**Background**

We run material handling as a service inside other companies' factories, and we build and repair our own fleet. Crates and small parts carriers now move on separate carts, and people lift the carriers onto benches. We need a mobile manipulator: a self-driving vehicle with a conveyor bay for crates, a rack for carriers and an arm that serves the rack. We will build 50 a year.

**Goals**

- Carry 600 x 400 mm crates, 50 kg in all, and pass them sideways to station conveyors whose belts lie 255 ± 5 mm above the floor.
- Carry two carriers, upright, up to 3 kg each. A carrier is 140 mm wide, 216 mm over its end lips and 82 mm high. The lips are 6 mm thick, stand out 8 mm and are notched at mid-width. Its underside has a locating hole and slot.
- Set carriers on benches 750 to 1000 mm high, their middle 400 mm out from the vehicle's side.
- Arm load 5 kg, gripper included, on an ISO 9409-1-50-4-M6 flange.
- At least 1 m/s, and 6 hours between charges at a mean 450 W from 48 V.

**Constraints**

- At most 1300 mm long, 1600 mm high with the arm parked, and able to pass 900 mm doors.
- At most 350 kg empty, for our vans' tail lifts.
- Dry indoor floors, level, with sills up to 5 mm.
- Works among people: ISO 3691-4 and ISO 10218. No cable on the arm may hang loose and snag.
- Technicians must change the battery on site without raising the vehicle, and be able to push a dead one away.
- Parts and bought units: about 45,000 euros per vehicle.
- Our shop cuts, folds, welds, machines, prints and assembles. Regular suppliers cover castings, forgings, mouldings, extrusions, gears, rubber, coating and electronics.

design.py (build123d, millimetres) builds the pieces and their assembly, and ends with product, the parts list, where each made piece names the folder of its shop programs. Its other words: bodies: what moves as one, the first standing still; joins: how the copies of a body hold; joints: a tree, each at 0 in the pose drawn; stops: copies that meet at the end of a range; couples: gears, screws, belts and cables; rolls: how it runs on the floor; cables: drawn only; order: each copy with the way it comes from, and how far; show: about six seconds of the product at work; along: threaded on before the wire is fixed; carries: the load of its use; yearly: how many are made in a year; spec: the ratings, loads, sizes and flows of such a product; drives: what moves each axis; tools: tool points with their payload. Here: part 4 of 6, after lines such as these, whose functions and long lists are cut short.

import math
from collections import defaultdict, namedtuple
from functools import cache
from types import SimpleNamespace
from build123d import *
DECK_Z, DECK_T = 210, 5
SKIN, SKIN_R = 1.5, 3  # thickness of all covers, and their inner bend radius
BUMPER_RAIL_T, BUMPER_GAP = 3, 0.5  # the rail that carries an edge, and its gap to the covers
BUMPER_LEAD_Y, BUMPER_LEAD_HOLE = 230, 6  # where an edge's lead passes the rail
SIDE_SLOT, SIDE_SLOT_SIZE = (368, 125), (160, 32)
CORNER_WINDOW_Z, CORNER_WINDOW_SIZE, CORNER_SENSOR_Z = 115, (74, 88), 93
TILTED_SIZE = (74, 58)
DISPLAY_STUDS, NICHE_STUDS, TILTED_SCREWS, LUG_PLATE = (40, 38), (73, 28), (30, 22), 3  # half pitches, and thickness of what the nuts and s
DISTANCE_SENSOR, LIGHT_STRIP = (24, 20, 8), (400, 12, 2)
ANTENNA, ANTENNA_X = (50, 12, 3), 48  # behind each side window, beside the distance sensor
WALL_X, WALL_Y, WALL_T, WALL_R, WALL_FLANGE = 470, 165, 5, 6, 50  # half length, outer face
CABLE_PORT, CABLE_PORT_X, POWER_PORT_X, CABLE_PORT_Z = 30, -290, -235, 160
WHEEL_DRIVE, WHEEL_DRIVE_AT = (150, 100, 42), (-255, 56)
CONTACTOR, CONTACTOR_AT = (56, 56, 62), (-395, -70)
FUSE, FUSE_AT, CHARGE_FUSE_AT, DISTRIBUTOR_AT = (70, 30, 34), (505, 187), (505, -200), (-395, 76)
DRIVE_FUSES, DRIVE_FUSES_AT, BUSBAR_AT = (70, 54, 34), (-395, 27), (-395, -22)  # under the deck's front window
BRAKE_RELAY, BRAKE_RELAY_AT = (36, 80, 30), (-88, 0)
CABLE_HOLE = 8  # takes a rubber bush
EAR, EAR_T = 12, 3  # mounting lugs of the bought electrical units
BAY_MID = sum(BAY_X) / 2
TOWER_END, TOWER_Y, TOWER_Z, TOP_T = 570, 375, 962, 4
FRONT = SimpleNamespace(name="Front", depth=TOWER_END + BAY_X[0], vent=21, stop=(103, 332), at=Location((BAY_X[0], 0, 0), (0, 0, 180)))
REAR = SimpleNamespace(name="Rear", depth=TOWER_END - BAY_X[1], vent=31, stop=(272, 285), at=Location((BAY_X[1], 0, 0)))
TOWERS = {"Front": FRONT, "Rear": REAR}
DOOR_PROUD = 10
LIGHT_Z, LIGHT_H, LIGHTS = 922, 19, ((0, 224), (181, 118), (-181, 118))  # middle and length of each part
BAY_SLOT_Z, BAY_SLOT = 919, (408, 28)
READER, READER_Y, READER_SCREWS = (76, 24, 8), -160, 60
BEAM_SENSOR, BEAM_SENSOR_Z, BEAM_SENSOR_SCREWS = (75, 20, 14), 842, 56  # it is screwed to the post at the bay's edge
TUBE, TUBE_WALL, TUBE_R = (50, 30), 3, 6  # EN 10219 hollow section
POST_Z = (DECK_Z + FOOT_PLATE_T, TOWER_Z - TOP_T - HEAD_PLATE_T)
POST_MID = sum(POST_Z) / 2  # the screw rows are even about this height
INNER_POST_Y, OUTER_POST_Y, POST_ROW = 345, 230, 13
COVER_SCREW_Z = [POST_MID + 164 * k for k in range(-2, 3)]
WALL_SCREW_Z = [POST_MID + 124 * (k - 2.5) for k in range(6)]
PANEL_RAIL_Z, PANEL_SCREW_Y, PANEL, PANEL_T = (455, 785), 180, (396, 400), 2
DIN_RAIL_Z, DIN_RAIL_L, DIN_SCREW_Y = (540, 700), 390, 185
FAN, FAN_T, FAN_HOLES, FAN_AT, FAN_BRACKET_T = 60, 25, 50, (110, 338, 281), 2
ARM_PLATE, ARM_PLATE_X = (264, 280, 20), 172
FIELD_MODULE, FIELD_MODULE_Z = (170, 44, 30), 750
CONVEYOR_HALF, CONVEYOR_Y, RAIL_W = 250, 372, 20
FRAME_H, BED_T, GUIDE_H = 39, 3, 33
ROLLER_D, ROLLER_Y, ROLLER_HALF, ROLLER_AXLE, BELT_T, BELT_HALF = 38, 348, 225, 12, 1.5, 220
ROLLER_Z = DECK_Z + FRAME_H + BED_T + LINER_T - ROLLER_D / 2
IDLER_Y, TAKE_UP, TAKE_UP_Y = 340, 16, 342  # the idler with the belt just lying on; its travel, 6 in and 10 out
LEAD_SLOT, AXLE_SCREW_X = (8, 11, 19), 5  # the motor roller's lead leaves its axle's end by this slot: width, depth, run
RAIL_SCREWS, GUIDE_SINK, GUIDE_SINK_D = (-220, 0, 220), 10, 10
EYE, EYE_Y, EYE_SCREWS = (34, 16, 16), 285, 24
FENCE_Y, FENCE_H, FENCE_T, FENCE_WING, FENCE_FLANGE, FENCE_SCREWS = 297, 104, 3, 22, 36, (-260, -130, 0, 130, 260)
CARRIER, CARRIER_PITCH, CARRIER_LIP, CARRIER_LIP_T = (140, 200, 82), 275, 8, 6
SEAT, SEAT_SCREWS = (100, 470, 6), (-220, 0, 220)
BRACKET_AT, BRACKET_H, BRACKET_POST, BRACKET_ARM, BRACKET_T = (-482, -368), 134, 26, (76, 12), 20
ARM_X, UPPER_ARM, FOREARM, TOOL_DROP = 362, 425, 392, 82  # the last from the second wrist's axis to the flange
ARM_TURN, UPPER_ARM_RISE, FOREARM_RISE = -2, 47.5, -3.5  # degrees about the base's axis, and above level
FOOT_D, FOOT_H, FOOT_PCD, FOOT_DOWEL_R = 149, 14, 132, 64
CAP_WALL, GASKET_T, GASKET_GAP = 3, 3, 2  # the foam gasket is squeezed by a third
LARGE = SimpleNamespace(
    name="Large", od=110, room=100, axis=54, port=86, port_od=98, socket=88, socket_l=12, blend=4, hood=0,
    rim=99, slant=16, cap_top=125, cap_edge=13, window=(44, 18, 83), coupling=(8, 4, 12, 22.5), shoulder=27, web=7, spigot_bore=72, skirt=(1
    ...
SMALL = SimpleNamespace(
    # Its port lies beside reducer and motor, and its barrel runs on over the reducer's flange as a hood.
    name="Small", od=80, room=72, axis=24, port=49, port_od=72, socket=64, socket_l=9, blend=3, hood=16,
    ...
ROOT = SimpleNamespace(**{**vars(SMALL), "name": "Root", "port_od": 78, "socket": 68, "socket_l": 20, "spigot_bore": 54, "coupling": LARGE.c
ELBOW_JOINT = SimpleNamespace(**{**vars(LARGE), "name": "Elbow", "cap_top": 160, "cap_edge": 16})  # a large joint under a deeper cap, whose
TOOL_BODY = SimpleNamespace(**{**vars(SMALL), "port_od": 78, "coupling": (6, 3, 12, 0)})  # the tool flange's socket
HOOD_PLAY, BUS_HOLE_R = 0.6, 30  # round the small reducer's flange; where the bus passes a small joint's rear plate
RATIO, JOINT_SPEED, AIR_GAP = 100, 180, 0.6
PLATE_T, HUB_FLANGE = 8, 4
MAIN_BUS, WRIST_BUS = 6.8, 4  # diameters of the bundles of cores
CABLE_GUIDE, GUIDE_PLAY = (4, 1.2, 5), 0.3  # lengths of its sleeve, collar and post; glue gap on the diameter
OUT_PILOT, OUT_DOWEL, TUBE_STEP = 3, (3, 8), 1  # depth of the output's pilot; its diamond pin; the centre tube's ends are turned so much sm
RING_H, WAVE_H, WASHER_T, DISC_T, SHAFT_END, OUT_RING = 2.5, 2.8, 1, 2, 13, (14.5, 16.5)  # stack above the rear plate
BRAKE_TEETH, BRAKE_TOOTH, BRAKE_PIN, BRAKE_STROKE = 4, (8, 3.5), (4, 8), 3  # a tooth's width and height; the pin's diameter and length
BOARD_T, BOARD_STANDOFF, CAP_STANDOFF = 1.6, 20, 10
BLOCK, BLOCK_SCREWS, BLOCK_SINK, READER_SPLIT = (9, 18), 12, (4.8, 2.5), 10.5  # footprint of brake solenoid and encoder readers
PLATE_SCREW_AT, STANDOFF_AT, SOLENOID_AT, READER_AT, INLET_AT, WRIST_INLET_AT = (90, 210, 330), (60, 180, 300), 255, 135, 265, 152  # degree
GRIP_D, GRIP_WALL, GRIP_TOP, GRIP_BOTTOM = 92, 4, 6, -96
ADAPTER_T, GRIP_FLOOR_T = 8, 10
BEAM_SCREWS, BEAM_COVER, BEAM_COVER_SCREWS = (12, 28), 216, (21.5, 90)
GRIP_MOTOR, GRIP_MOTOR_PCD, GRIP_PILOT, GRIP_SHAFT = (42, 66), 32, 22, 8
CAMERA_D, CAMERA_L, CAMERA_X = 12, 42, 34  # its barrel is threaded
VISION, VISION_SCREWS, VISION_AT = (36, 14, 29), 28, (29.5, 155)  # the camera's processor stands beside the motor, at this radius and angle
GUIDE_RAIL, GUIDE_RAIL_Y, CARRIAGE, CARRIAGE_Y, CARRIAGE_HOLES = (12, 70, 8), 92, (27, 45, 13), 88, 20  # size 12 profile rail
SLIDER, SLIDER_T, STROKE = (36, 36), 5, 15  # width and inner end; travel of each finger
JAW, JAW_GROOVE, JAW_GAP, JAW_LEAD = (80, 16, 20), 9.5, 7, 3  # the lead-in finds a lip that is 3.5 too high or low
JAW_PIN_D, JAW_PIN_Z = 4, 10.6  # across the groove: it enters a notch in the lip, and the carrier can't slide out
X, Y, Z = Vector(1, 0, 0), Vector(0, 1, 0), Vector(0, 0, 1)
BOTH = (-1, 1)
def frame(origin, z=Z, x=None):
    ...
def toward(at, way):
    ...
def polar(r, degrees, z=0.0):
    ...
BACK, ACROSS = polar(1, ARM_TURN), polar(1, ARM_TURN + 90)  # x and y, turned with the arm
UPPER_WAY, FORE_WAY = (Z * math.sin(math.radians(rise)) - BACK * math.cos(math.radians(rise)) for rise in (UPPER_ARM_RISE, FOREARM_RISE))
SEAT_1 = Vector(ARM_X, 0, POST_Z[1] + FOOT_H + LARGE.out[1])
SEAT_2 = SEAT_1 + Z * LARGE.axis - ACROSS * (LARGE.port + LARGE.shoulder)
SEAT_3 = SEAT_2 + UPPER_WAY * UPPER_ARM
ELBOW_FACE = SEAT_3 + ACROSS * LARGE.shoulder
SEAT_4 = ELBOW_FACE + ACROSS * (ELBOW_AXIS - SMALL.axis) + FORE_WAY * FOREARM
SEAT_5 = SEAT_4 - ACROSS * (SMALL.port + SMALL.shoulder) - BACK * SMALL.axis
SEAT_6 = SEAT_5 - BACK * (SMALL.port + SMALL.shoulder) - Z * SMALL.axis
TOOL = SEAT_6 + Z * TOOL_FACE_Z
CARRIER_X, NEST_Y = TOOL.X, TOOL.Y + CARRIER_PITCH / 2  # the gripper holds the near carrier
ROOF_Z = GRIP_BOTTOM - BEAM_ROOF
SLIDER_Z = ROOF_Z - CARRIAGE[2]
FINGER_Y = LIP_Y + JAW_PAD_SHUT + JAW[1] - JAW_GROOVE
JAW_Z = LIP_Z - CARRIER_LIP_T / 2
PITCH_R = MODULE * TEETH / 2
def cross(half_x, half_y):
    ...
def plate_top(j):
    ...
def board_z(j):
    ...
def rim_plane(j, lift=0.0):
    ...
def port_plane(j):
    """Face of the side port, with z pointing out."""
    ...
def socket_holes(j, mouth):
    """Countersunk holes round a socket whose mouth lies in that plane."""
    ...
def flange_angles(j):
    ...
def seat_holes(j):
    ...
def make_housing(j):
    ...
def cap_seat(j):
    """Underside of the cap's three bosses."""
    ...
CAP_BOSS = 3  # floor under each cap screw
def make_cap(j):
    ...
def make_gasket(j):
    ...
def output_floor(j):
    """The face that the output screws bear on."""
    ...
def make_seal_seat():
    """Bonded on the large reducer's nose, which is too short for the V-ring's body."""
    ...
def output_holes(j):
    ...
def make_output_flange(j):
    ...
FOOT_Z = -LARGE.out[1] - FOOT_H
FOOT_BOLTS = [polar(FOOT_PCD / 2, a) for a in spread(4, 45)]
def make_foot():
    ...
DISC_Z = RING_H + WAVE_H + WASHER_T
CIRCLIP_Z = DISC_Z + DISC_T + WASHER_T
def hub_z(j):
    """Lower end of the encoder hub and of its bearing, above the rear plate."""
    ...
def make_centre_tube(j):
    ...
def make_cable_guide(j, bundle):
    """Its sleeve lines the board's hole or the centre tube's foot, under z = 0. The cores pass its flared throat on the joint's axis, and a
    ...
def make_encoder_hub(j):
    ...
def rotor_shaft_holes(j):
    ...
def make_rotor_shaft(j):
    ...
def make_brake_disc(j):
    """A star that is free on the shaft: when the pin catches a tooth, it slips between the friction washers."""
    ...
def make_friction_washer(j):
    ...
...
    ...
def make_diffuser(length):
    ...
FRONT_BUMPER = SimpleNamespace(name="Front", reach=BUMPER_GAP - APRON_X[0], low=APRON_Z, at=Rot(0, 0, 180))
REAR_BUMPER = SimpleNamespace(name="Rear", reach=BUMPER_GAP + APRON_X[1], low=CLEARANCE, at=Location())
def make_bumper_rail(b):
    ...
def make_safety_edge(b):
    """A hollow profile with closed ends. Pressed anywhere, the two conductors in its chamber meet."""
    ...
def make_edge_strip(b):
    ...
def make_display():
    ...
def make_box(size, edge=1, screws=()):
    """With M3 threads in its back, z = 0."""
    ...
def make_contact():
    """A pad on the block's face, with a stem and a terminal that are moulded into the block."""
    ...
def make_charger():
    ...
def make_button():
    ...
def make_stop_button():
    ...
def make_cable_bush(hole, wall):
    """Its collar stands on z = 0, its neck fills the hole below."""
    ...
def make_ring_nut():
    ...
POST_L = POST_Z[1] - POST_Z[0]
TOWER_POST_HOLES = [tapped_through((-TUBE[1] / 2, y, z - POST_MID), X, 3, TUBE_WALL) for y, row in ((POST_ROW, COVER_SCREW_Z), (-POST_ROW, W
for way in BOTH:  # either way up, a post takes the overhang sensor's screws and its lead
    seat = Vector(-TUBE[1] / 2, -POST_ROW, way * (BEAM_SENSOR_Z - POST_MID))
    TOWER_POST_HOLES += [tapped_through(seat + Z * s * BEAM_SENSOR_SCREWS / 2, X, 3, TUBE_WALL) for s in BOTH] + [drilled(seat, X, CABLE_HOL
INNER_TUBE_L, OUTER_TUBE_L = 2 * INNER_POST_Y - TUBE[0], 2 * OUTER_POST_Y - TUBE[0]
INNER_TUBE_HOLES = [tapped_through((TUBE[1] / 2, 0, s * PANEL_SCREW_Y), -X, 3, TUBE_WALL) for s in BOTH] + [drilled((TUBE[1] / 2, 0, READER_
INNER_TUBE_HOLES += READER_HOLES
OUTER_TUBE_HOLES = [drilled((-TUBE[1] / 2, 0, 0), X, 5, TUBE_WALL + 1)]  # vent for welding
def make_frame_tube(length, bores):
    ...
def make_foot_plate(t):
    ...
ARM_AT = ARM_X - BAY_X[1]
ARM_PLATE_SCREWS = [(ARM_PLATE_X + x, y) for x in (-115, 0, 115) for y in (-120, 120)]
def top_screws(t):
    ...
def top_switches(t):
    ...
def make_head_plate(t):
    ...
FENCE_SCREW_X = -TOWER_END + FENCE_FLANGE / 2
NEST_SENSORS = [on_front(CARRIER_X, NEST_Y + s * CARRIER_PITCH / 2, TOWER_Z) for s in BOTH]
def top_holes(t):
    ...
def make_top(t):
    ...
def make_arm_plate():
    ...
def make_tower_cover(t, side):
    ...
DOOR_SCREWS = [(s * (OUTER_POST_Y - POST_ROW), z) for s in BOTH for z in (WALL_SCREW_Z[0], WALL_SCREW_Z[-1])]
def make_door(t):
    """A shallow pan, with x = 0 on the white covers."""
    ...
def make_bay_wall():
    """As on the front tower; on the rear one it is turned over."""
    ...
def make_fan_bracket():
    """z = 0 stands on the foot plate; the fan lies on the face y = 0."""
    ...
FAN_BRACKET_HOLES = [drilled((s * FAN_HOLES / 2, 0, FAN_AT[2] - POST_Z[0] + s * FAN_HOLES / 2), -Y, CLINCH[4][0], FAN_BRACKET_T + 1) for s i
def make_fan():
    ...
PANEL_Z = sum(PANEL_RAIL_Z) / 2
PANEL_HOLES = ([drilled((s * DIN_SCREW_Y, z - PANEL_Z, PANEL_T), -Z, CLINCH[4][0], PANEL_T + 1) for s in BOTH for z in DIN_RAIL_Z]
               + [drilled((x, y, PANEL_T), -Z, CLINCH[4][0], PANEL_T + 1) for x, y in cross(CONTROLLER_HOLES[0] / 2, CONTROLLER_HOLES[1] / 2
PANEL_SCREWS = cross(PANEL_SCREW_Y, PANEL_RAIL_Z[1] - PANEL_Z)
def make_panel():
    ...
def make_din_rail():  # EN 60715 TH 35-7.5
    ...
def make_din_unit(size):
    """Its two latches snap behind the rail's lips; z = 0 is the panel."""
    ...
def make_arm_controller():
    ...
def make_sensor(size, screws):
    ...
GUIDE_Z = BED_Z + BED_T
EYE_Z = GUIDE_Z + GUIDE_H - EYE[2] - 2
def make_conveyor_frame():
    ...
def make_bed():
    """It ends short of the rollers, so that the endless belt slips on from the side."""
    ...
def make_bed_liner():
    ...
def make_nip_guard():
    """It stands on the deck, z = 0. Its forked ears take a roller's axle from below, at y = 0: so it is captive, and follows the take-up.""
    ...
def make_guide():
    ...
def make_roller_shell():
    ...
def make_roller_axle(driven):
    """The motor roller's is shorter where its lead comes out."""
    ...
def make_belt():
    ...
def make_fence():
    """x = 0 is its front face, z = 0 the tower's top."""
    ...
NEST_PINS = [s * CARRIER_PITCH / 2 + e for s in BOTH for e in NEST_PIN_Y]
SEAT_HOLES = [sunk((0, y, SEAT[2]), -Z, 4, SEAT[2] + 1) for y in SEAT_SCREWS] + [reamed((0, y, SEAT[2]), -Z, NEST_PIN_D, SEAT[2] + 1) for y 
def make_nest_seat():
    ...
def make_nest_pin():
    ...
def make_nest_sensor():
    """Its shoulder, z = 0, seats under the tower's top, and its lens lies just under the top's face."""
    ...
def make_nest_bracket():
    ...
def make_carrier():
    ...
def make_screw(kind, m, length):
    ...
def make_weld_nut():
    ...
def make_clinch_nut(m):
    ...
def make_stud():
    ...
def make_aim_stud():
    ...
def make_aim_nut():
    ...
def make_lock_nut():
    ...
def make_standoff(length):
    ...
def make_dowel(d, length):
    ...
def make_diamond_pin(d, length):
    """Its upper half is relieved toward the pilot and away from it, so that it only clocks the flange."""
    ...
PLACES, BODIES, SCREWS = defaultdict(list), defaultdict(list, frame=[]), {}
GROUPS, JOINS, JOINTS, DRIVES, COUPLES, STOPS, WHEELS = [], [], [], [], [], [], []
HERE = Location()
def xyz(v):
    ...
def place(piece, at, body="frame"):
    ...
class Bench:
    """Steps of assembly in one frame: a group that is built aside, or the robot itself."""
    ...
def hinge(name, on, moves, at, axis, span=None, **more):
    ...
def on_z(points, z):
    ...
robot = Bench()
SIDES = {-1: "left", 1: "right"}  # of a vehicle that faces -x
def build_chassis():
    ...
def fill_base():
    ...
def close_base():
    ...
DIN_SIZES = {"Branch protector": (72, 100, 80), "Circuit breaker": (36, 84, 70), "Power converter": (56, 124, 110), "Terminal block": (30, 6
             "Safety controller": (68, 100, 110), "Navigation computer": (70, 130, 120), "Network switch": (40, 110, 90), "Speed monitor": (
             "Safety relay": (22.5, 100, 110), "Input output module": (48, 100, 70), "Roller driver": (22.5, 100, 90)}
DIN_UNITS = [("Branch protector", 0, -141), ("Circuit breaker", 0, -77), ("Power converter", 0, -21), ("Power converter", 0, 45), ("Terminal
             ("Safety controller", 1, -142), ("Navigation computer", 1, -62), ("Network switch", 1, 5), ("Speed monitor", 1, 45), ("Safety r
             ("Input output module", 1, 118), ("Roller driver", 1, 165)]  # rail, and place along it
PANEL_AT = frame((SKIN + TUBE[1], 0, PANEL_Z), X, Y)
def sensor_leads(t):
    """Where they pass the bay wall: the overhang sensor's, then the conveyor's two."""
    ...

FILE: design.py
def build_tower(t):
    tower, word = Bench(f"{t.name.lower()} frame", t.at), t.name.lower()
    foot = tower.put(f"{t.name} foot plate")
    inner_x, outer_x = SKIN + TUBE[1] / 2, t.depth - SKIN - TUBE[1] / 2
    posts, tops = [], []
    for x, y, face, piece, heights in ((inner_x, INNER_POST_Y, X, "Inner cross tube", PANEL_RAIL_Z), (outer_x, OUTER_POST_Y, -X, "Outer cross tube", ())):
        pair = [tower.put("Tower post", frame((x, s * y, POST_MID), face.cross(Y * s), face), join=("weld", foot)) for s in BOTH]
        for z in (POST_Z[0] + TUBE[0] / 2, *heights, POST_Z[1] - TUBE[0] / 2):
            tube = tower.put(piece, frame((x, 0, z), Y, X), travel=POST_L, join=("weld", *pair))
            if z < POST_Z[0] + TUBE[0]:
                JOINS.append([tube, foot, "weld"])
        posts += pair
        tops.append(tube)
    tower.put(f"{t.name} head plate", join=("weld", *posts, *tops))
    tower.bush(TUBE[1], (SKIN + TUBE[1], *sensor_leads(t)[0]), X, posts[t is FRONT])
    if t is REAR:
        tower.bush(TUBE[1], (SKIN + TUBE[1], READER_Y, POST_Z[1] - TUBE[0] / 2), X, tops[0])
        plate = tower.put("Arm plate", Pos(0, 0, POST_Z[1]), -Y, 520)
        tower.screws("Countersunk", 6, 16, on_z(ARM_PLATE_SCREWS, TOWER_Z - TOP_T))
        for s in BOTH:
            tower.put("Dowel 8x20", Pos(ARM_AT + s * FOOT_DOWEL_R, 0, POST_Z[1] - 10), travel=30, join=("press", plate))
    else:
        tower.put("Light strip", frame((t.depth - SKIN, 0, LIGHT_Z), X, Y), X, 20, join=("glue", tops[1]))
    for s in BOTH:
        at = Location((FAN_AT[0], s * FAN_AT[1], POST_Z[0]), (0, 0, 90 - 90 * s))
        bracket = Bench(f"{word} fan bracket {SIDES[s]}", t.at * at)
        bracket.nuts("Clinch nut M4", [b.at - Y * FAN_BRACKET_T for b in FAN_BRACKET_HOLES], -Y, "press", bracket.put("Fan bracket"))
        tower.fit(bracket, Y * s, 80)
        tower.screws("Cap", 4, 6, [(x, -22, FAN_BRACKET_T) for x in (-18, 18)], at=at)
        tower.put("Fan", at * frame((0, 0, FAN_AT[2] - POST_Z[0]), Y, X), Y * s, 50)
        tower.screws("Button", 4, 30, [b.at + Y * FAN_T for b in FAN_BRACKET_HOLES], Y, at)
    robot.fit(tower, Z, 30)
    feet = robot.screws("Cap", 8, 20, on_z(tower_screws(t), POST_Z[0]), at=t.at)
    robot.steps[-1] = {"put": feet, "path": [xyz(Z * 130), xyz(toward(t.at, -X) * t.depth)]}

    panel = Bench(f"{word} panel", t.at * PANEL_AT)
    panel.nuts("Clinch nut M4", [b.at - Z * PANEL_T for b in (PANEL_HOLES[:4] if t is FRONT else PANEL_HOLES[4:])], -Z, "press", panel.put("Electrical panel"))
    if t is FRONT:
        rails = [panel.put("Mounting rail", Pos(0, z - PANEL_Z, PANEL_T), travel=20) for z in DIN_RAIL_Z]
        panel.screws("Button", 4, 6, [b.at + Z for b in PANEL_HOLES[:4]])
        for piece, row, x in DIN_UNITS:
            panel.put(piece, Pos(x, DIN_RAIL_Z[row] - PANEL_Z, PANEL_T), travel=140, join=("snap", rails[row]))
    else:
        panel.put("Arm controller", Pos(0, 0, PANEL_T), travel=20)
        panel.screws("Button", 4, 6, [b.at + Z * 2 for b in PANEL_HOLES[4:8]])
        panel.put("Field module", Pos(0, FIELD_MODULE_Z - PANEL_Z, PANEL_T), travel=130)
        panel.screws("Button", 4, 8, [b.at + Z * EAR_T for b in PANEL_HOLES[8:]])
    robot.fit(panel, toward(t.at, X), t.depth)
    robot.screws("Button", 3, 6, on_z(PANEL_SCREWS, PANEL_T), at=panel.at)

    inward = toward(t.at, -X)
    for s in BOTH:
        hand = SIDES[s if t is REAR else -s]
        robot.put(f"{t.name} tower cover {hand}", t.at, toward(t.at, Y * s), 150)
        robot.screws("Button", 3, 6, [(0, s * (INNER_POST_Y + POST_ROW), z) for z in COVER_SCREW_Z], -X, t.at)
        robot.screws("Button", 3, 6, [(t.depth, s * (OUTER_POST_Y + POST_ROW), z) for z in COVER_SCREW_Z[::2]], X, t.at)
    wall = Bench(f"{word} wall", t.at)
    sheet = wall.put("Bay wall", HERE if t is FRONT else Location((SKIN, 0, 0), (0, 0, 180)))
    for y, z in sensor_leads(t)[1:]:
        wall.bush(SKIN, (SKIN, y, z), X, sheet)
    robot.fit(wall, inward, 30)
    robot.screws("Button", 3, 6, [(0, s * (INNER_POST_Y - POST_ROW), z) for s in BOTH for z in WALL_SCREW_Z], -X, t.at)
    top = Bench(f"{word} top", t.at)
    top.put(f"{t.name} top")
    for piece, (x, y) in zip(("Stop button", "Stop button", "Red button", "Yellow button", "Green button"), top_switches(t)):
        top.switch(piece, Pos(x, y, TOWER_Z), TOP_T)
    if t is FRONT:
        top.put("Nest bracket", t.at.inverse() * Pos(*BRACKET_AT, TOWER_Z), travel=30)
        top.screws_in("Countersunk", 4, 12, top_holes(t)[-2:])
        for p in NEST_SENSORS:
            top.put("Nest sensor", Pos(p - Z * TOP_T), -Z, 20)
    robot.fit(top, Z, 50)
    robot.screws("Countersunk", 4, 8, on_z(top_screws(t), TOWER_Z), at=t.at, colour="black")


def close_tower(t):
    at = t.at * frame((0, *sensor_leads(t)[0]), -X, Z)
    robot.put("Overhang sensor", at, toward(at, Z), 30)
    robot.screws("Cap", 3, 20, [(e * BEAM_SENSOR_SCREWS / 2, 0, BEAM_SENSOR[2]) for e in BOTH], at=at)
    if t is REAR:
        at = t.at * frame((SKIN, READER_Y, BAY_SLOT_Z), -X, Y)
        robot.put("Tag reader", at, -X, 30)
        robot.screws("Cap", 3, 12, [(e * READER_SCREWS / 2, 0, READER[2]) for e in BOTH], at=at)
    face = t.at * Pos(t.depth, 0, 0)
    for y, z in DOOR_SCREWS:
        robot.put("Door spacer", face * frame((-SKIN, y, z), X), toward(face, X), 20)
    door = Bench(f"{t.name.lower()} door", face)
    pan = door.put(f"{t.name} door")
    for y, _ in LIGHTS if t is FRONT else ():
        door.put("Side diffuser" if y else "Middle diffuser", frame((DOOR_PROUD - SKIN, y, LIGHT_Z), X, Y), -X, 20, join=("glue", pan))
    robot.fit(door, toward(face, X), 30)
    robot.screws("Button", 3, 6, [(DOOR_PROUD, y, z) for y, z in DOOR_SCREWS], X, face, colour="black")


# ---------------------------------------------------------------- conveyor and nest
def build_conveyor():
    conveyor = Bench("conveyor", Pos(BAY_MID, 0, 0))
    bed = conveyor.put("Belt bed")
    conveyor.put("Bed liner", Pos(0, 0, GUIDE_Z), travel=20, join=("glue", bed))
    drive_at, idler_at = frame((0, -ROLLER_Y, ROLLER_Z), X, Z), frame((0, IDLER_Y, ROLLER_Z), X, Y)
    axle, drive = conveyor.unit([("Motor roller axle", "frame"), ("Motor roller shell", "motor roller")], drive_at, -Z, 40)
    idler = conveyor.unit([("Idler axle", "frame"), ("Idler shell", "idler")], idler_at, -Z, 40)[1]
    belt = conveyor.put("Belt", Pos(0, (IDLER_Y - ROLLER_Y) / 2, ROLLER_Z), X, 500)
    for y, turn_by in ((IDLER_Y, 0), (-ROLLER_Y, 180)):
        conveyor.put("Nip guard", Location((0, y, DECK_Z), (0, 0, turn_by)), -Z, 40, join=("rests", "Deck-1"))
    for s, x in zip(BOTH, RAIL_X):
        at = Pos(x - BAY_MID, 0, 0)
        conveyor.put("Conveyor frame", at, X * s, 40)
        conveyor.screws("Cap", 5, 40, [(0, CONVEYOR_Y, ROLLER_Z)], Y, at)
    robot.fit(conveyor, -Y, 780)
    for x in RAIL_X:
        at = Pos(x, 0, 0)
        robot.screws("Set", 6, 10, [(AXLE_SCREW_X, -ROLLER_Y, ROLLER_Z + ROLLER_AXLE / 2 + 9)], at=at)
        guide = Bench(f"guide at {x:.0f}", at)
        guide.put("Guide rail")
        for y in (-EYE_Y, EYE_Y):
            eye = frame((0, y, EYE_Z), Z, Y)
            guide.put("Photo sensor", eye, travel=25)
            guide.screws("Cap", 3, 20, [(s * EYE_SCREWS / 2, 0, EYE[2]) for s in BOTH], at=eye)
        robot.fit(guide, -Y, 780)
        robot.screws("Cap", 5, 70, [(0, y, GUIDE_Z + GUIDE_H - GUIDE_SINK) for y in RAIL_SCREWS], at=at)
    hinge("conveyor", "frame", "motor roller", (BAY_MID, -ROLLER_Y, ROLLER_Z), X)
    hinge("idler", "frame", "idler", (BAY_MID, IDLER_Y, ROLLER_Z), X)
    DRIVES.append({"joint": "conveyor", "by": [axle, drive], "rated": 3, "peak": 6, "speed": 600, "brake": True})
    COUPLES.append({"follows": "idler", "drive": "conveyor", "between": [idler, drive], "belt": belt})


def build_nest():
    robot.put("Fence", Pos(-TOWER_END, 0, TOWER_Z), travel=140)
    robot.screws("Button", 4, 8, [(FENCE_SCREW_X, y, TOWER_Z + FENCE_T) for y in FENCE_SCREWS])
    nest = Bench("nest", Pos(CARRIER_X, NEST_Y, TOWER_Z))
    seat = nest.put("Nest seat")
    for y in NEST_PINS:
        nest.put("Nest pin", Pos(0, y, SEAT[2]), travel=15, join=("press", seat))
    robot.fit(nest, Z, 140)
    robot.screws_in("Countersunk", 4, 10, SEAT_HOLES[:3], nest.at)
    return seat


def reach(out, up):
    """Angles of the three level axes that move the tool so far, and keep it upright."""
    wrist = UPPER_WAY * UPPER_ARM + FORE_WAY * FOREARM - BACK * out + Z * up
    rise, span = math.atan2(wrist.Z, -wrist.dot(BACK)), wrist.length
    upper, fore = (math.degrees(rise + s * math.acos((span**2 + a**2 - b**2) / (2 * span * a))) for s, a, b in ((1, UPPER_ARM, FOREARM), (-1, FOREARM, UPPER_ARM)))
    shoulder, level = upper - UPPER_ARM_RISE, fore - FOREARM_RISE
    return {"shoulder": round(shoulder, 3), "elbow": round(level - shoulder, 3), "wrist 1": round(-level, 3)}


def set_carrier(s, seat):
    at = Pos(CARRIER_X, NEST_Y + s * CARRIER_PITCH / 2, TOWER_Z + SEAT[2])
    if s > 0:
        robot.put("Carrier", at, travel=20, join=("rests", seat))
    else:
        robot.put("Carrier", at, travel=130, body="carrier")
        JOINTS.append({"name": "carrier", "type": "slide", "on": "hand", "moves": "carrier", "at": xyz(TOOL + Z * JAW_Z), "axis": xyz(X), "range": [0, CARRIER[0]], "comes_out": True,
                       "after": {**reach(0, 130), "grip": 29}})


# ---------------------------------------------------------------- arm
# name, size, place, x of the output side, the link that carries the housing, the link that carries the output, range from the pose as drawn
AXES = [("base", LARGE, frame(SEAT_1, Z, -ACROSS), -Y, "shoulder link", "frame", (-360 - ARM_TURN, 360 - ARM_TURN)),
        ("shoulder", LARGE, frame(SEAT_2, -ACROSS, UPPER_WAY), BACK, "upper arm", "shoulder link", (-360 - UPPER_ARM_RISE, 360 - UPPER_ARM_RISE)),
        ("elbow", LARGE, frame(SEAT_3, -ACROSS, -UPPER_WAY), FORE_WAY, "upper arm", "forearm", (-360 + UPPER_ARM_RISE - FOREARM_RISE, 360 + UPPER_ARM_RISE - FOREARM_RISE)),
        ("wrist 1", SMALL, frame(SEAT_4, ACROSS, -FORE_WAY), Z, "forearm", "wrist link 1", (-360, 360)),
        ("wrist 2", SMALL, frame(SEAT_5, BACK, ACROSS), ACROSS, "wrist link 1", "wrist link 2", (-360, 360)),
        ("wrist 3", SMALL, frame(SEAT_6, Z, BACK), X, "wrist link 2", "hand", (-360, 360))]


GUIDES = {"base": ("Large", "Large"), "shoulder": ("Large", "Large"), "elbow": ("Elbow", "Small"), **{f"wrist {n}": ("Small", "Small") for n in (1, 2, 3)}}  # cable guide and tie
ON_POST = Pos(0, 0, CABLE_GUIDE[1] + CABLE_GUIDE[2] / 2)


def board_guide(name, j):
    """Its post stands away from the socket that the cores bend to."""
    return Location((0, 0, board_z(j) + BOARD_T), (0, 0, (WRIST_INLET_AT if name == "elbow" else INLET_AT) - 180))


def build_joint(name, j, at, out_x, case, out, span):
    size, spin, top = j.name, f"{name} rotor", plate_top(j)
    turned = at.inverse() * frame(at.position, toward(at, Z), out_x)
    gear = Bench(f"{name} gear", at, spin)
    over, clocked = Rot(180, 0, 0), Rot(0, 0, flange_angles(j)[0]) * Rot(180, 0, 0)
    nose, output, wave = gear.unit([(f"{size} reducer case", case, clocked), (f"{size} reducer output", out, turned * clocked), (f"{size} reducer input", spin, over)])
    shaft = gear.put(f"{size} rotor shaft", travel=15)
    gear.screws("Cap", 3, 8, [b.at + Z * HUB_FLANGE for b in rotor_shaft_holes(j)])
    rotor = gear.put(f"{size} rotor", travel=50, join=("glue", shaft))

    joint = Bench(f"{name} joint", at, case)
    housing = joint.put(f"{size} housing")
    stator = joint.unit([(f"{size} stator", case), (f"{size} windings", case)], travel=90)[0]
    JOINS.append([stator, housing, "glue"])
    joint.fit(gear, -Z, 85)
    joint.screws("Cap", j.screws[1], 4 * j.screws[1], [b.at - Z * j.flange[1] for b in seat_holes(j)], -Z)
    above = lambda z: Pos(0, 0, top + z)
    # The press is backed on the free end of the reducer's input. It sets the rear bearing by its inner ring, then the hub's bearing by its outer ring, flush with the shaft's end.
    floating, inner = joint.unit([(f"{size} bearing outer ring", case), (f"{size} bearing inner ring", spin)], above(-j.bearing[2]))
    kind = "Small" if j is LARGE else "Hub"
    outer, on_hub = joint.unit([(f"{kind} bearing outer ring", spin), (f"{kind} bearing inner ring", out)], above(hub_z(j)))
    JOINS.extend([[inner, shaft, "press"], [outer, shaft, "press"]])
    seat = joint.put("Seal seat", way=-Z, travel=15, join=("glue", nose)) if j is LARGE else nose
    joint.put(f"{size} V-ring", way=-Z, travel=15, join=("press", seat))
    flange = Bench(f"{name} output", at * turned, out)
    cup = flange.put("Foot" if name == "base" else f"{size} output flange")
    flange.put("Diamond pin 3x8", Pos(j.out_pcd / 2, 0, -j.out[1] - OUT_DOWEL[1] / 2), travel=20, join=("press", cup))
    tube = flange.put(f"{size} centre tube", travel=20, join=("glue", cup))
    joint.fit(flange, -Z, 125)
    joint.screws_in("Cap", j.screws[1], j.out_screw, output_holes(j), turned, out)
    if name != "wrist 3":  # there the tool socket holds the cores
        foot = turned * frame(Z * output_floor(j), -Z, -Y)
        guide = joint.put(f"{GUIDES[name][0]} cable guide", foot, -Z, 20, out, ("glue", tube))
        joint.put(f"{GUIDES[name][1]} cable tie", foot * ON_POST, body=out, join=("tie", guide), in_place="tied")

    rear = Bench(f"{name} rear plate", at, case)
    plate = rear.put(f"{size} rear plate")
    rear.put(f"{size} creep ring", above(-j.bearing[2] / 2), travel=10, join=("press", plate, floating))
    rear.bush(PLATE_T, motor_lead_hole(j) + Z * top, Z, plate, j.lead_hole)
    if j is SMALL:
        rear.bush(PLATE_T, X * BUS_HOLE_R + Z * top, Z, plate)
    joint.fit(rear, Z, 60)
    joint.screws_in("Cap", 3, 12, rear_plate_holes(j)[:3])
    beside = lambda a: Rot(0, 0, a) * Pos(j.disc_r + 2.5, 0, top)
    joint.put(f"{size} motor encoder ring", above(0), body=spin, join=("press", shaft))
    joint.put("Motor encoder reader", beside(READER_AT))
    joint.put(f"{size} wave washer", above(RING_H), body=spin)
    washer = joint.put(f"{size} friction washer", above(DISC_Z - WASHER_T), body=spin)
    disc = joint.put(f"{size} brake disc", above(DISC_Z), body=f"{name} brake disc")
    joint.put(f"{size} friction washer", above(DISC_Z + DISC_T), body=spin)
    joint.put(f"{size} circlip", above(CIRCLIP_Z), body=spin, join=("snap", shaft))
    solenoid, pin = joint.unit([("Brake solenoid", case), ("Brake pin", f"{name} brake pin", beside(SOLENOID_AT) * PIN_AT)], beside(SOLENOID_AT))
    encoder = Bench(f"{name} encoder hub", at * above(0), out)
    hub = encoder.put(f"{size} encoder hub")
    encoder.put(f"{size} output encoder ring", travel=15, join=("glue", hub))
    JOINS.extend([[on_hub, hub, "glue"], [hub, tube, "press"]])
    joint.fit(encoder, Z, 60)
    joint.put("Output encoder reader", beside(READER_AT))
    joint.screws("Cap", 2.5, 20, on_z(block_screws(j, SOLENOID_AT) + block_screws(j, READER_AT), top + BLOCK_HEAD_Z))
    posts = [polar(j.standoff_r, a) for a in STANDOFF_AT]
    joint.step([place(f"{size} board standoff", at * Pos(p + Z * top), case) for p in posts])
    board = joint.put(f"{size} drive board", Pos(0, 0, board_z(j) + BOARD_T) * over)
    guide = joint.put(f"{GUIDES[name][0]} cable guide", board_guide(name, j), join=("glue", board))
    joint.step([place("Cap standoff", at * Pos(p + Z * (board_z(j) + BOARD_T)), case) for p in posts])

    housing_moves = name in ("base", "shoulder")
    axis = toward(at, Z) * (-1 if name in ("shoulder", "elbow") else 1)
    hinge(name, *((out, case) if housing_moves else (case, out)), at.position, axis, list(span))
    hinge(spin, case, spin, at.position, axis)
    COUPLES.append({"follows": spin, "drive": name, "ratio": RATIO if housing_moves else -RATIO, "between": [wave, output], "unit": True})
    hinge(f"{name} brake disc", spin, f"{name} brake disc", (at * above(DISC_Z)).position, axis, holds_by=[washer, disc])
    JOINTS.append({"name": f"{name} brake pin", "type": "slide", "on": case, "moves": f"{name} brake pin", "at": xyz((at * beside(SOLENOID_AT) * PIN_AT).position),
                   "axis": xyz(toward(at, polar(-1, SOLENOID_AT))), "range": [0, BRAKE_STROKE], "holds_by": [solenoid, pin]})
    # Rated is the reducer's largest average torque, peak its repeated peak; the motors give 156 and 32 N m all day at its 65 percent.
    # They take 18 and 26 A in a large joint, 2.3 and 6 A in a small one.
    DRIVES.append({"joint": name, "by": [stator, rotor], "rated": j.rated, "peak": j.peak, "speed": JOINT_SPEED, "brake": True})
    return joint, guide


def close_joint(arm, name, j, at, case, guide):
    """The caps go on last, when the cores are threaded, tied, snapped into their plugs and plugged in from above."""
    arm.put(f"{GUIDES[name][1]} cable tie", at * board_guide(name, j) * ON_POST, body=case, join=("tie", guide), in_place="tied")
    cap = Bench(f"{name} cap", at, case)
    cap.put(f"{j.name} gasket", rim_plane(j, GASKET_GAP - GASKET_T).location, -Z, 20, join=("glue", cap.put("Elbow cap" if name == "elbow" else f"{j.name} cap")))
    arm.fit(cap, toward(at, Z), 40)
    arm.screws("Cap", 3, 8, [polar(j.standoff_r, a, cap_seat(j) + CAP_BOSS) for a in STANDOFF_AT], at=at, body=case)
    arm.steps[-1]["travel"] = 70


def couple_in(arm, j, mouth, body):
    arm.screws_in("Countersunk", j.coupling[1], j.coupling[2], socket_holes(j, Plane(mouth)), body=body)


def build_tube(j, mouth, body, root):
    """A tube with both its ends, standing on that port."""
    link = Bench(f"{body} tube", mouth, body)
    first, at = link.put(root), Pos(0, 0, j.collar)
    tube = link.put(f"{j.name} arm tube", at, travel=30, join=("glue", first))
    link.put(f"{j.name} tube end", Pos(0, 0, 2 * j.collar + tube_length(j)) * Rot(180, 0, 0), travel=30, join=("glue", tube))
    link.screws_in("Countersunk", j.screws[1], j.coupling[2] - 2, arm_tube_holes(j), at)
    return link

def build_gripper(arm):
    at = Pos(TOOL)
    hand = Bench("gripper", at, "hand")
    hand.put("Gripper floor")
    motor, shaft = hand.unit([("Gripper motor", "hand"), ("Gripper motor shaft", "pinion")], Pos(0, 0, GRIP_MOTOR_Z), travel=40)
    hand.screws_in("Countersunk", 3, 16, GRIP_FLOOR_HOLES[4:8])
    hand.put("Camera", Pos(CAMERA_X, 0, GRIP_BOTTOM), travel=80)
    hand.put("Vision module", VISION_SEAT, travel=80)
    hand.screws("Cap", 3, 35, [(s * VISION_SCREWS / 2, 0, VISION[2]) for s in BOTH], at=VISION_SEAT)
    pinion = hand.put("Pinion", Pos(0, 0, SLIDER_Z), -Z, 20, "pinion")
    hand.screws("Set", 3, 3, [(-GRIP_SHAFT / 2 - 3, 0, SLIDER_Z + PINION_HOLES[0].at.Z)], -X, body="pinion")
    beam, turns = Bench("beam", at, "hand"), {s: Rot(0, 0, 90 - 90 * s) for s in BOTH}
    channel = beam.put("Gripper beam")
    for s, half in turns.items():
        finger = f"{SIDES[s]} finger"
        carriage = beam.unit([("Guide rail 12", "hand", half * Pos(0, GUIDE_RAIL_Y, ROOF_Z)), ("Carriage 12", finger, half * Pos(0, CARRIAGE_Y, ROOF_Z))], way=-Z, travel=30)[1]
        beam.screws("Button", 3, 10, [(0, y, GRIP_BOTTOM) for y in GUIDE_SCREW_Y], at=half)
        pins = [beam.put("Dowel 4x12", half * Pos(x, y, GRIP_BOTTOM - 12), travel=20, join=("press", channel)) for x, y in STOP_PINS]
        STOPS.append({"joint": finger, "at": STROKE, "between": [carriage, pins[1]]})
    hand.fit(beam, -Z, 30)
    hand.screws("Cap", 4, 12, on_z(cross(*BEAM_SCREWS), ROOF_Z), -Z)
    for s, half in turns.items():
        name = f"{SIDES[s]} finger"
        finger, top = Bench(name, at * half, name), Pos(0, 0, SLIDER_Z)
        finger.put("Slider", top)
        finger.put("Finger", Pos(0, FINGER_Y, 0), -Z, 20)
        finger.screws_in("Countersunk", 4, 12, SLIDER_HOLES[6:], top)
        rack = finger.put("Rack", top, travel=20)
        finger.screws_in("Countersunk", 3, 12, SLIDER_HOLES[4:6], top)
        hand.fit(finger, -Z, 30)
        hand.screws_in("Countersunk", 3, 8, SLIDER_HOLES[:4], half * top, name)
        JOINTS.append({"name": name, "type": "slide", "on": "hand", "moves": name, "at": xyz(TOOL + Y * s * CARRIAGE_Y + Z * ROOF_Z), "axis": xyz(Y * s), "range": [0, STROKE]})
        COUPLES.append({"follows": name, "drive": "grip", "ratio": math.radians(PITCH_R), "between": [rack, pinion]})
    hand.put("Beam cover", Pos(0, 0, BEAM_Z - SKIN), X, 60)
    hand.screws("Cap", 2.5, 6, on_z(cross(*BEAM_COVER_SCREWS), BEAM_Z - SKIN), -Z)
    hand.put("Gripper sleeve", travel=110)
    hand.screws_in("Countersunk", 3, 8, SLEEVE_HOLES[4:])
    adapter = Bench("adapter", at, "hand")
    adapter.put("Dowel 6x12", Pos(TOOL_DOWEL - Z * 7), travel=20, join=("press", adapter.put("Gripper adapter")))
    arm.fit(adapter, -Z, 20)
    arm.screws("Cap", 6, 16, on_z(TOOL_BOLTS, -ADAPTER_T), -Z, at, "hand")
    arm.put("Tool plug", at, -Z, 30, "hand", join=("snap", "Tool socket-1"))
    arm.fit(hand, -Z, 30)
    arm.screws_in("Countersunk", 3, 8, SLEEVE_HOLES[:4], at, "hand")
    hinge("grip", "hand", "pinion", TOOL + Z * SLIDER_Z, Z, [0, math.degrees(STROKE / PITCH_R)])
    DRIVES.append({"joint": "grip", "by": [motor, shaft], "rated": 1.8, "peak": 4, "speed": 160, "brake": True})


def build_arm():
    arm = Bench("arm")
    joints, guides = zip(*[build_joint(*axis) for axis in AXES])
    ports = [at * port_plane(j).location for _, j, at, *_ in AXES]
    elbow = frame(ELBOW_FACE, ACROSS, FORE_WAY)
    branch = elbow * ELBOW_BRANCH.location
    arm.fit(joints[0])
    arm.fit(joints[1], -ACROSS, 30)
    couple_in(arm, LARGE, ports[0], "shoulder link")
    arm.fit(build_tube(LARGE, ports[1], "upper arm", "Large tube end"), UPPER_WAY, 30)
    couple_in(arm, LARGE, ports[1], "upper arm")
    arm.fit(joints[2], UPPER_WAY, 30)
    couple_in(arm, LARGE, ports[2], "upper arm")
    casting = arm.put("Elbow", elbow, ACROSS, 30, "forearm")
    couple_in(arm, LARGE, elbow * ELBOW_MOUTH.location, "forearm")
    arm.fit(build_tube(SMALL, branch, "forearm", "Forearm root"), FORE_WAY, 30)
    JOINS.append(["Forearm root-1", casting, "glue"])
    couple_in(arm, ROOT, branch, "forearm")
    for k, body in ((3, "forearm"), (4, "wrist link 1"), (5, "wrist link 2")):
        arm.fit(joints[k], toward(ports[k], -Z), 30)
        couple_in(arm, SMALL, ports[k], body)
    flange = Bench("tool flange", body="hand")
    flange.put("Tool flange", Pos(SEAT_6))
    flange.put("Tool socket", Pos(TOOL), travel=20)
    arm.fit(flange, -Z, 30)
    couple_in(arm, TOOL_BODY, Pos(SEAT_6) * TOOL_MOUTH.location, "hand")
    build_gripper(arm)
    for (name, j, at, _, case, *_), guide in zip(AXES, guides):
        close_joint(arm, name, j, at, case, guide)
    robot.fit(arm, Z, 60)
    robot.screws("Cap", 8, 30, on_z(FOOT_BOLTS, FOOT_Z - ARM_PLATE[2]), -Z, Pos(SEAT_1))
    robot.steps[-1] = {"put": robot.steps[-1]["put"], "path": [xyz(-Z * 80), xyz(X * REAR.depth)]}
    for s in BOTH:
        half, body = Pos(TOOL) * Rot(0, 0, 90 - 90 * s), f"{SIDES[s]} finger"
        jaw = Bench(f"{SIDES[s]} jaw", half * frame((0, FINGER_Y, JAW_Z), -Y, X), body)
        bar = jaw.put("Jaw")
        pad = jaw.put("Jaw pad", Pos(0, 0, JAW[1] - JAW_GROOVE), travel=15, join=("glue", bar))
        robot.fit(jaw, X, 110)
        robot.screws_in("Countersunk", 4, 14, FINGER_HOLES[2:], half * Pos(0, FINGER_Y, 0), body)
        robot.put("Dowel 4x20", half * Pos(0, FINGER_Y - JAW_PIN_Z, JAW_Z - JAW[2] / 2), travel=25, body=body, join=("press", bar))
        STOPS.append({"joint": body, "at": 0, "between": [pad, "Carrier-1"]})


build_chassis()
fill_base()
for tower in TOWERS.values():
    build_tower(tower)
build_conveyor()
NEST = build_nest()
set_carrier(-1, NEST)
build_arm()
set_carrier(1, NEST)
JOINTS.sort(key=lambda joint: joint["name"] == "carrier")
for tower in TOWERS.values():
    close_tower(tower)
close_base()


def copies(piece, shape):
    return [at * shape for at in PLACES[piece]]


def screws(piece):
    return copies(piece, make_screw(*SCREWS[piece][:3]))


if __name__ == "__main__":
    assembly = Compound(children=[
        *copies("Floor plate", make_floor_plate()),  # Floor plate
        *copies("Chassis wall left", make_chassis_wall(-1)),  # Chassis wall left
        *copies("Chassis wall right", make_chassis_wall(1)),  # Chassis wall right
        *copies("Bulkhead", make_bulkhead()),  # Bulkhead
        *copies("Battery bar", make_battery_bar()),  # Battery bar
        *copies("Cover post", make_cover_post()),  # Cover post
        *copies("Castor pad", make_castor_pad()),  # Castor pad
        *copies("Gusset", make_gusset()),  # Gusset
        *copies("Stop lug", make_stop_lug()),  # Stop lug
        *copies("Scanner stand", make_scanner_stand()),  # Scanner stand
        *copies("Pivot tube", make_pivot_tube()),  # Pivot tube
        *copies("Scanner bracket", make_scanner_bracket()),  # Scanner bracket
        *copies("Rocker plate", make_rocker_plate()),  # Rocker plate
        *copies("Rocker hub", make_rocker_hub()),  # Rocker hub
        *copies("Rocker pad", make_rocker_pad()),  # Rocker pad
        *copies("Deck", make_deck()),  # Deck
        *copies("Pivot shaft", make_pivot_shaft()),  # Pivot shaft
        *copies("Wheel hub", make_wheel_hub()),  # Wheel hub
        *copies("Battery slide", make_battery_slide()),  # Battery slide
        *copies("Gap cover", make_gap_cover()),  # Gap cover
        *copies("Side cover left", make_side_cover(-1)),  # Side cover left
        *copies("Side cover right", make_side_cover(1)),  # Side cover right
        *copies("Front fascia", make_front_fascia()),  # Front fascia
        *copies("Rear fascia", make_rear_fascia()),  # Rear fascia
        *copies("Display niche", make_display_niche()),  # Display niche
        *copies("Stop cup", make_stop_cup()),  # Stop cup
        *copies("Side window", make_pane(SIDE_SLOT_SIZE)),  # Side window
        *copies("Corner window", make_pane(CORNER_WINDOW_SIZE)),  # Corner window
        *copies("Sensor holder", make_sensor_holder()),  # Sensor holder
        *copies("Front bumper rail", make_bumper_rail(FRONT_BUMPER)),  # Front bumper rail
        *copies("Rear bumper rail", make_bumper_rail(REAR_BUMPER)),  # Rear bumper rail
        *copies("Tower post", make_frame_tube(POST_L, TOWER_POST_HOLES)),  # Tower post
        *copies("Inner cross tube", make_frame_tube(INNER_TUBE_L, INNER_TUBE_HOLES)),  # Inner cross tube
        *copies("Outer cross tube", make_frame_tube(OUTER_TUBE_L, OUTER_TUBE_HOLES)),  # Outer cross tube
        *copies("Front foot plate", make_foot_plate(FRONT)),  # Front foot plate
        *copies("Front head plate", make_head_plate(FRONT)),  # Front head plate
        *copies("Front top", make_top(FRONT)),  # Front top
        *copies("Front door", make_door(FRONT)),  # Front door
        *copies("Front tower cover left", make_tower_cover(FRONT, 1)),  # Front tower cover left
        *copies("Front tower cover right", make_tower_cover(FRONT, -1)),  # Front tower cover right
        *copies("Rear foot plate", make_foot_plate(REAR)),  # Rear foot plate
        *copies("Rear head plate", make_head_plate(REAR)),  # Rear head plate
        *copies("Rear top", make_top(REAR)),  # Rear top
        *copies("Rear door", make_door(REAR)),  # Rear door
        *copies("Rear tower cover left", make_tower_cover(REAR, -1)),  # Rear tower cover left
        *copies("Rear tower cover right", make_tower_cover(REAR, 1)),  # Rear tower cover right
        *copies("Bay wall", make_bay_wall()),  # Bay wall
        *copies("Arm plate", make_arm_plate()),  # Arm plate
        *copies("Fan bracket", make_fan_bracket()),  # Fan bracket
        *copies("Electrical panel", make_panel()),  # Electrical panel
        *copies("Middle diffuser", make_diffuser(LIGHTS[0][1])),  # Middle diffuser
        *copies("Side diffuser", make_diffuser(LIGHTS[1][1])),  # Side diffuser
        *copies("Conveyor frame", make_conveyor_frame()),  # Conveyor frame
        *copies("Belt bed", make_bed()),  # Belt bed
        *copies("Guide rail", make_guide()),  # Guide rail
        *copies("Nip guard", make_nip_guard()),  # Nip guard
        *copies("Fence", make_fence()),  # Fence
        *copies("Nest seat", make_nest_seat()),  # Nest seat
        *copies("Nest pin", make_nest_pin()),  # Nest pin
        *copies("Nest bracket", make_nest_bracket()),  # Nest bracket
        *copies("Large housing", make_housing(LARGE)),  # Large housing
        *copies("Large cap", make_cap(LARGE)),  # Large cap
        *copies("Elbow cap", make_cap(ELBOW_JOINT)),  # Elbow cap
        *copies("Large gasket", make_gasket(LARGE)),  # Large gasket
        *copies("Large output flange", make_output_flange(LARGE)),  # Large output flange
        *copies("Large centre tube", make_centre_tube(LARGE)),  # Large centre tube
        *copies("Large rotor shaft", make_rotor_shaft(LARGE)),  # Large rotor shaft
        *copies("Large brake disc", make_brake_disc(LARGE)),  # Large brake disc
        *copies("Large friction washer", make_friction_washer(LARGE)),  # Large friction washer
        *copies("Large encoder hub", make_encoder_hub(LARGE)),  # Large encoder hub
        *copies("Large rear plate", make_rear_plate(LARGE)),  # Large rear plate
        *copies("Large drive board", make_drive_board(LARGE)),  # Large drive board
        *copies("Large tube end", make_tube_end(LARGE)),  # Large tube end
        *copies("Large arm tube", make_arm_tube(LARGE)),  # Large arm tube
        *copies("Small housing", make_housing(SMALL)),  # Small housing
        *copies("Small cap", make_cap(SMALL)),  # Small cap
        *copies("Small gasket", make_gasket(SMALL)),  # Small gasket
        *copies("Small output flange", make_output_flange(SMALL)),  # Small output flange
        *copies("Small centre tube", make_centre_tube(SMALL)),  # Small centre tube
        *copies("Small rotor shaft", make_rotor_shaft(SMALL)),  # Small rotor shaft
        *copies("Small brake disc", make_brake_disc(SMALL)),  # Small brake disc
        *copies("Small friction washer", make_friction_washer(SMALL)),  # Small friction washer
        *copies("Small encoder hub", make_encoder_hub(SMALL)),  # Small encoder hub
        *copies("Small rear plate", make_rear_plate(SMALL)),  # Small rear plate
        *copies("Small drive board", make_drive_board(SMALL)),  # Small drive board
        *copies("Small tube end", make_tube_end(SMALL)),  # Small tube end
        *copies("Small arm tube", make_arm_tube(SMALL)),  # Small arm tube
        *copies("Foot", make_foot()),  # Foot
        *copies("Elbow", make_elbow()),  # Elbow
        *copies("Forearm root", make_tube_end(ROOT)),  # Forearm root
        *copies("Tool flange", make_tool_flange()),  # Tool flange
        *copies("Gripper adapter", make_gripper_adapter()),  # Gripper adapter
        *copies("Gripper sleeve", make_gripper_sleeve()),  # Gripper sleeve
        *copies("Gripper floor", make_gripper_floor()),  # Gripper floor
        *copies("Gripper beam", make_gripper_beam()),  # Gripper beam
        *copies("Beam cover", make_beam_cover()),  # Beam cover
        *copies("Slider", make_slider()),  # Slider
        *copies("Jaw pad", make_jaw_pad()),  # Jaw pad
        *copies("Finger", make_finger()),  # Finger
        *copies("Jaw", make_jaw()),  # Jaw
        *copies("Pinion", make_pinion()),  # Pinion
        *copies("Rack", make_rack()),  # Rack
        *copies("Seal seat", make_seal_seat()),  # Seal seat
        *copies("Large cable guide", make_cable_guide(LARGE, MAIN_BUS)),  # Large cable guide
        *copies("Elbow cable guide", make_cable_guide(LARGE, WRIST_BUS)),  # Elbow cable guide
        *copies("Small cable guide", make_cable_guide(SMALL, WRIST_BUS)),  # Small cable guide
        *copies("Large reducer case", make_reducer_case(LARGE)),  # Large reducer case
        *copies("Large reducer output", make_reducer_output(LARGE)),  # Large reducer output
        *copies("Large reducer input", make_reducer_input(LARGE)),  # Large reducer input
        *copies("Large stator", make_stator(LARGE)),  # Large stator
        *copies("Large windings", make_windings(LARGE)),  # Large windings
        *copies("Large rotor", make_rotor(LARGE)),  # Large rotor
        *copies("Large bearing outer ring", make_bearing_ring(LARGE.bearing, True)),  # Large bearing outer ring
        *copies("Large bearing inner ring", make_bearing_ring(LARGE.bearing, False)),  # Large bearing inner ring
        *copies("Large motor encoder ring", make_motor_ring(LARGE)),  # Large motor encoder ring
        *copies("Large output encoder ring", make_output_ring(LARGE)),  # Large output encoder ring
        *copies("Large V-ring", make_v_ring(LARGE)),  # Large V-ring
        *copies("Large wave washer", make_wave_washer(LARGE)),  # Large wave washer
        *copies("Large circlip", make_circlip(LARGE.circlip)),  # Large circlip
        *copies("Large creep ring", make_creep_ring(LARGE)),  # Large creep ring
        *copies("Large cable tie", make_cable_tie(MAIN_BUS)),  # Large cable tie
        *copies("Small reducer case", make_reducer_case(SMALL)),  # Small reducer case
        *copies("Small reducer output", make_reducer_output(SMALL)),  # Small reducer output
        *copies("Small reducer input", make_reducer_input(SMALL)),  # Small reducer input
        *copies("Small stator", make_stator(SMALL)),  # Small stator
        *copies("Small windings", make_windings(SMALL)),  # Small windings
        *copies("Small rotor", make_rotor(SMALL)),  # Small rotor
        *copies("Small bearing outer ring", make_bearing_ring(SMALL.bearing, True)),  # Small bearing outer ring
        *copies("Small bearing inner ring", make_bearing_ring(SMALL.bearing, False)),  # Small bearing inner ring
        *copies("Small motor encoder ring", make_motor_ring(SMALL)),  # Small motor encoder ring
        *copies("Small output encoder ring", make_output_ring(SMALL)),  # Small output encoder ring
        *copies("Small V-ring", make_v_ring(SMALL)),  # Small V-ring
        *copies("Small wave washer", make_wave_washer(SMALL)),  # Small wave washer
        *copies("Small circlip", make_circlip(SMALL.circlip)),  # Small circlip
        *copies("Small creep ring", make_creep_ring(SMALL)),  # Small creep ring
        *copies("Small cable tie", make_cable_tie(WRIST_BUS)),  # Small cable tie
        *copies("Hub bearing outer ring", make_bearing_ring(SMALL.hub_bearing, True)),  # Hub bearing outer ring
        *copies("Hub bearing inner ring", make_bearing_ring(SMALL.hub_bearing, False)),  # Hub bearing inner ring
        *copies("Motor encoder reader", make_reader(0, READER_SPLIT, RING_H - 2)),  # Motor encoder reader
        *copies("Output encoder reader", make_reader(READER_SPLIT, OUT_RING[1], OUT_RING[0])),  # Output encoder reader
        *copies("Brake solenoid", make_solenoid()),  # Brake solenoid
        *copies("Brake pin", make_brake_pin()),  # Brake pin
        *copies("Large board standoff", make_standoff(BOARD_STANDOFF)),  # Large board standoff
        *copies("Small board standoff", make_standoff(BOARD_STANDOFF)),  # Small board standoff
        *copies("Cap standoff", make_standoff(CAP_STANDOFF)),  # Cap standoff
        *copies("Gripper motor", make_gripper_motor()),  # Gripper motor
        *copies("Gripper motor shaft", make_gripper_motor_shaft()),  # Gripper motor shaft
        *copies("Camera", make_camera()),  # Camera
        *copies("Vision module", make_sensor(VISION, VISION_SCREWS)),  # Vision module
        *copies("Tool socket", make_tool_socket()),  # Tool socket
        *copies("Tool plug", make_tool_plug()),  # Tool plug
        *copies("Guide rail 12", make_guide_rail()),  # Guide rail 12
        *copies("Carriage 12", make_carriage()),  # Carriage 12
        *copies("Diamond pin 3x8", make_diamond_pin(*OUT_DOWEL)),  # Diamond pin 3x8
        *copies("Dowel 4x12", make_dowel(4, 12)),  # Dowel 4x12
        *copies("Dowel 4x20", make_dowel(JAW_PIN_D, JAW[2])),  # Dowel 4x20
        *copies("Dowel 6x12", make_dowel(6, 12)),  # Dowel 6x12
        *copies("Dowel 8x20", make_dowel(8, 20)),  # Dowel 8x20
        *copies("Weld nut M8", make_weld_nut()),  # Weld nut M8
        *copies("Clinch nut M4", make_clinch_nut(4)),  # Clinch nut M4
        *copies("White clinch stud M3x12", make_stud()),  # White clinch stud M3x12
        *copies("Dark clinch stud M3x12", make_stud()),  # Dark clinch stud M3x12
        *copies("Lock nut M3", make_lock_nut()),  # Lock nut M3
        *copies("Stud M4x30", make_aim_stud()),  # Stud M4x30
        *copies("Nut M4", make_aim_nut()),  # Nut M4
        *copies("Wheel motor", make_wheel_motor()),  # Wheel motor
        *copies("Wheel gearbox", make_wheel_gearbox()),  # Wheel gearbox
        *copies("Wheel gearbox output", make_wheel_gear_output()),  # Wheel gearbox output
        *copies("Tyre", make_tyre()),  # Tyre
        *copies("Pivot bush", make_bush()),  # Pivot bush
        *copies("End washer", make_end_washer()),  # End washer
        *copies("Rubber buffer", make_buffer()),  # Rubber buffer
        *copies("Castor plate", make_castor_plate()),  # Castor plate
        *copies("Castor fork", make_castor_fork()),  # Castor fork
        *copies("Castor wheel", make_castor_wheel()),  # Castor wheel
        *copies("Battery", make_battery()),  # Battery
        *copies("Wheel drive", make_unit(WHEEL_DRIVE)),  # Wheel drive
        *copies("Main contactor", make_unit(CONTACTOR)),  # Main contactor
        *copies("Main fuse", make_unit(FUSE)),  # Main fuse
        *copies("Charge fuse", make_unit(FUSE)),  # Charge fuse
        *copies("Power distributor", make_unit(FUSE)),  # Power distributor
        *copies("Drive fuses", make_unit(DRIVE_FUSES)),  # Drive fuses
        *copies("Return busbar", make_unit(FUSE)),  # Return busbar
        *copies("Brake relay", make_unit(BRAKE_RELAY)),  # Brake relay
        *copies("Edge guard", make_edge_guard()),  # Edge guard
        *copies("Laser scanner", make_scanner()),  # Laser scanner
        *copies("Front safety edge", make_safety_edge(FRONT_BUMPER)),  # Front safety edge
        *copies("Front edge strip", make_edge_strip(FRONT_BUMPER)),  # Front edge strip
        *copies("Rear safety edge", make_safety_edge(REAR_BUMPER)),  # Rear safety edge
        *copies("Rear edge strip", make_edge_strip(REAR_BUMPER)),  # Rear edge strip
        *copies("Distance sensor", make_box(DISTANCE_SENSOR, screws=SENSOR_THREADS)),  # Distance sensor
        *copies("Antenna", make_box(ANTENNA)),  # Antenna
        *copies("Status display", make_display()),  # Status display
        *copies("Tilted display", make_box((*TILTED_SIZE, 6), screws=cross(*TILTED_SCREWS))),  # Tilted display
        *copies("Charging block", make_charger()),  # Charging block
        *copies("Minus contact", make_contact()),  # Minus contact
        *copies("Plus contact", make_contact()),  # Plus contact
        *copies("Green button", make_button()),  # Green button
        *copies("Yellow button", make_button()),  # Yellow button
        *copies("Red button", make_button()),  # Red button
        *copies("Key switch", make_button()),  # Key switch
        *copies("Brake release button", make_button()),  # Brake release button
        *copies("Stop button", make_stop_button()),  # Stop button
        *copies("Ring nut", make_ring_nut()),  # Ring nut
        *copies("Cable bush 8x1.5", make_cable_bush(CABLE_HOLE, SKIN)),  # Cable bush 8x1.5
        *copies("Cable bush 8x8", make_cable_bush(LARGE.lead_hole, PLATE_T)),  # Cable bush 8x8
        *copies("Cable bush 6x3", make_cable_bush(BUMPER_LEAD_HOLE, BUMPER_RAIL_T)),  # Cable bush 6x3
        *copies("Cable bush 6x8", make_cable_bush(SMALL.lead_hole, PLATE_T)),  # Cable bush 6x8
        *copies("Cable bush 8x30", make_cable_bush(CABLE_HOLE, TUBE[1])),  # Cable bush 8x30
        *copies("Cable bush 30x5", make_cable_bush(CABLE_PORT, WALL_T)),  # Cable bush 30x5
        *copies("Light strip", make_box(LIGHT_STRIP, 0.5)),  # Light strip
        *copies("Fan", make_fan()),  # Fan
        *copies("Mounting rail", make_din_rail()),  # Mounting rail
        *copies("Power converter", make_din_unit(DIN_SIZES["Power converter"])),  # Power converter
        *copies("Terminal block", make_din_unit(DIN_SIZES["Terminal block"])),  # Terminal block
        *copies("Circuit breaker", make_din_unit(DIN_SIZES["Circuit breaker"])),  # Circuit breaker
        *copies("Branch protector", make_din_unit(DIN_SIZES["Branch protector"])),  # Branch protector
        *copies("Buffer battery", make_din_unit(DIN_SIZES["Buffer battery"])),  # Buffer battery
        *copies("Safety controller", make_din_unit(DIN_SIZES["Safety controller"])),  # Safety controller
        *copies("Speed monitor", make_din_unit(DIN_SIZES["Speed monitor"])),  # Speed monitor
        *copies("Safety relay", make_din_unit(DIN_SIZES["Safety relay"])),  # Safety relay
        *copies("Roller driver", make_din_unit(DIN_SIZES["Roller driver"])),  # Roller driver
        *copies("Navigation computer", make_din_unit(DIN_SIZES["Navigation computer"])),  # Navigation computer
        *copies("Network switch", make_din_unit(DIN_SIZES["Network switch"])),  # Network switch
        *copies("Input output module", make_din_unit(DIN_SIZES["Input output module"])),  # Input output module
        *copies("Arm controller", make_arm_controller()),  # Arm controller
        *copies("Field module", make_unit(FIELD_MODULE)),  # Field module
        *copies("Photo sensor", make_sensor(EYE, EYE_SCREWS)),  # Photo sensor
        *copies("Nest sensor", make_nest_sensor()),  # Nest sensor
        *copies("Overhang sensor", make_sensor(BEAM_SENSOR, BEAM_SENSOR_SCREWS)),  # Overhang sensor
        *copies("Tag reader", make_sensor(READER, READER_SCREWS)),  # Tag reader
        *copies("Door spacer", make_standoff(DOOR_PROUD)),  # Door spacer
        *copies("Motor roller axle", make_roller_axle(True)),  # Motor roller axle
        *copies("Motor roller shell", make_roller_shell()),  # Motor roller shell
        *copies("Idler axle", make_roller_axle(False)),  # Idler axle
        *copies("Idler shell", make_roller_shell()),  # Idler shell
        *copies("Belt", make_belt()),  # Belt
        *copies("Bed liner", make_bed_liner()),  # Bed liner
        *copies("Carrier", make_carrier()),  # Carrier
        *screws("Black button screw M3x6"),  # Black button screw M3x6
        *screws("Black button screw M4x8"),  # Black button screw M4x8
        *screws("Black countersunk screw M4x8"),  # Black countersunk screw M4x8
        *screws("Button screw M3x10"),  # Button screw M3x10
        *screws("Button screw M3x6"),  # Button screw M3x6
        *screws("Button screw M4x30"),  # Button screw M4x30
        *screws("Button screw M4x6"),  # Button screw M4x6
        *screws("Button screw M4x8"),  # Button screw M4x8
        *screws("Button screw M8x20"),  # Button screw M8x20
        *screws("Cap screw M2.5x20"),  # Cap screw M2.5x20
        *screws("Cap screw M2.5x6"),  # Cap screw M2.5x6

        *screws("Cap screw M3x10"),  # Cap screw M3x10
        *screws("Cap screw M3x12"),  # Cap screw M3x12
        *screws("Cap screw M3x20"),  # Cap screw M3x20
        *screws("Cap screw M3x35"),  # Cap screw M3x35
        *screws("Cap screw M3x8"),  # Cap screw M3x8
        *screws("Cap screw M4x12"),  # Cap screw M4x12
        *screws("Cap screw M4x16"),  # Cap screw M4x16
        *screws("Cap screw M4x6"),  # Cap screw M4x6
        *screws("Cap screw M4x8"),  # Cap screw M4x8
        *screws("Cap screw M5x10"),  # Cap screw M5x10
        *screws("Cap screw M5x40"),  # Cap screw M5x40
        *screws("Cap screw M5x70"),  # Cap screw M5x70
        *screws("Cap screw M6x16"),  # Cap screw M6x16
        *screws("Cap screw M6x20"),  # Cap screw M6x20
        *screws("Cap screw M8x12"),  # Cap screw M8x12
        *screws("Cap screw M8x16"),  # Cap screw M8x16
        *screws("Cap screw M8x20"),  # Cap screw M8x20
        *screws("Cap screw M8x30"),  # Cap screw M8x30
        *screws("Countersunk screw M3x10"),  # Countersunk screw M3x10
        *screws("Countersunk screw M3x12"),  # Countersunk screw M3x12
        *screws("Countersunk screw M3x16"),  # Countersunk screw M3x16
        *screws("Countersunk screw M3x8"),  # Countersunk screw M3x8
        *screws("Countersunk screw M4x10"),  # Countersunk screw M4x10
        *screws("Countersunk screw M4x12"),  # Countersunk screw M4x12
        *screws("Countersunk screw M4x14"),  # Countersunk screw M4x14
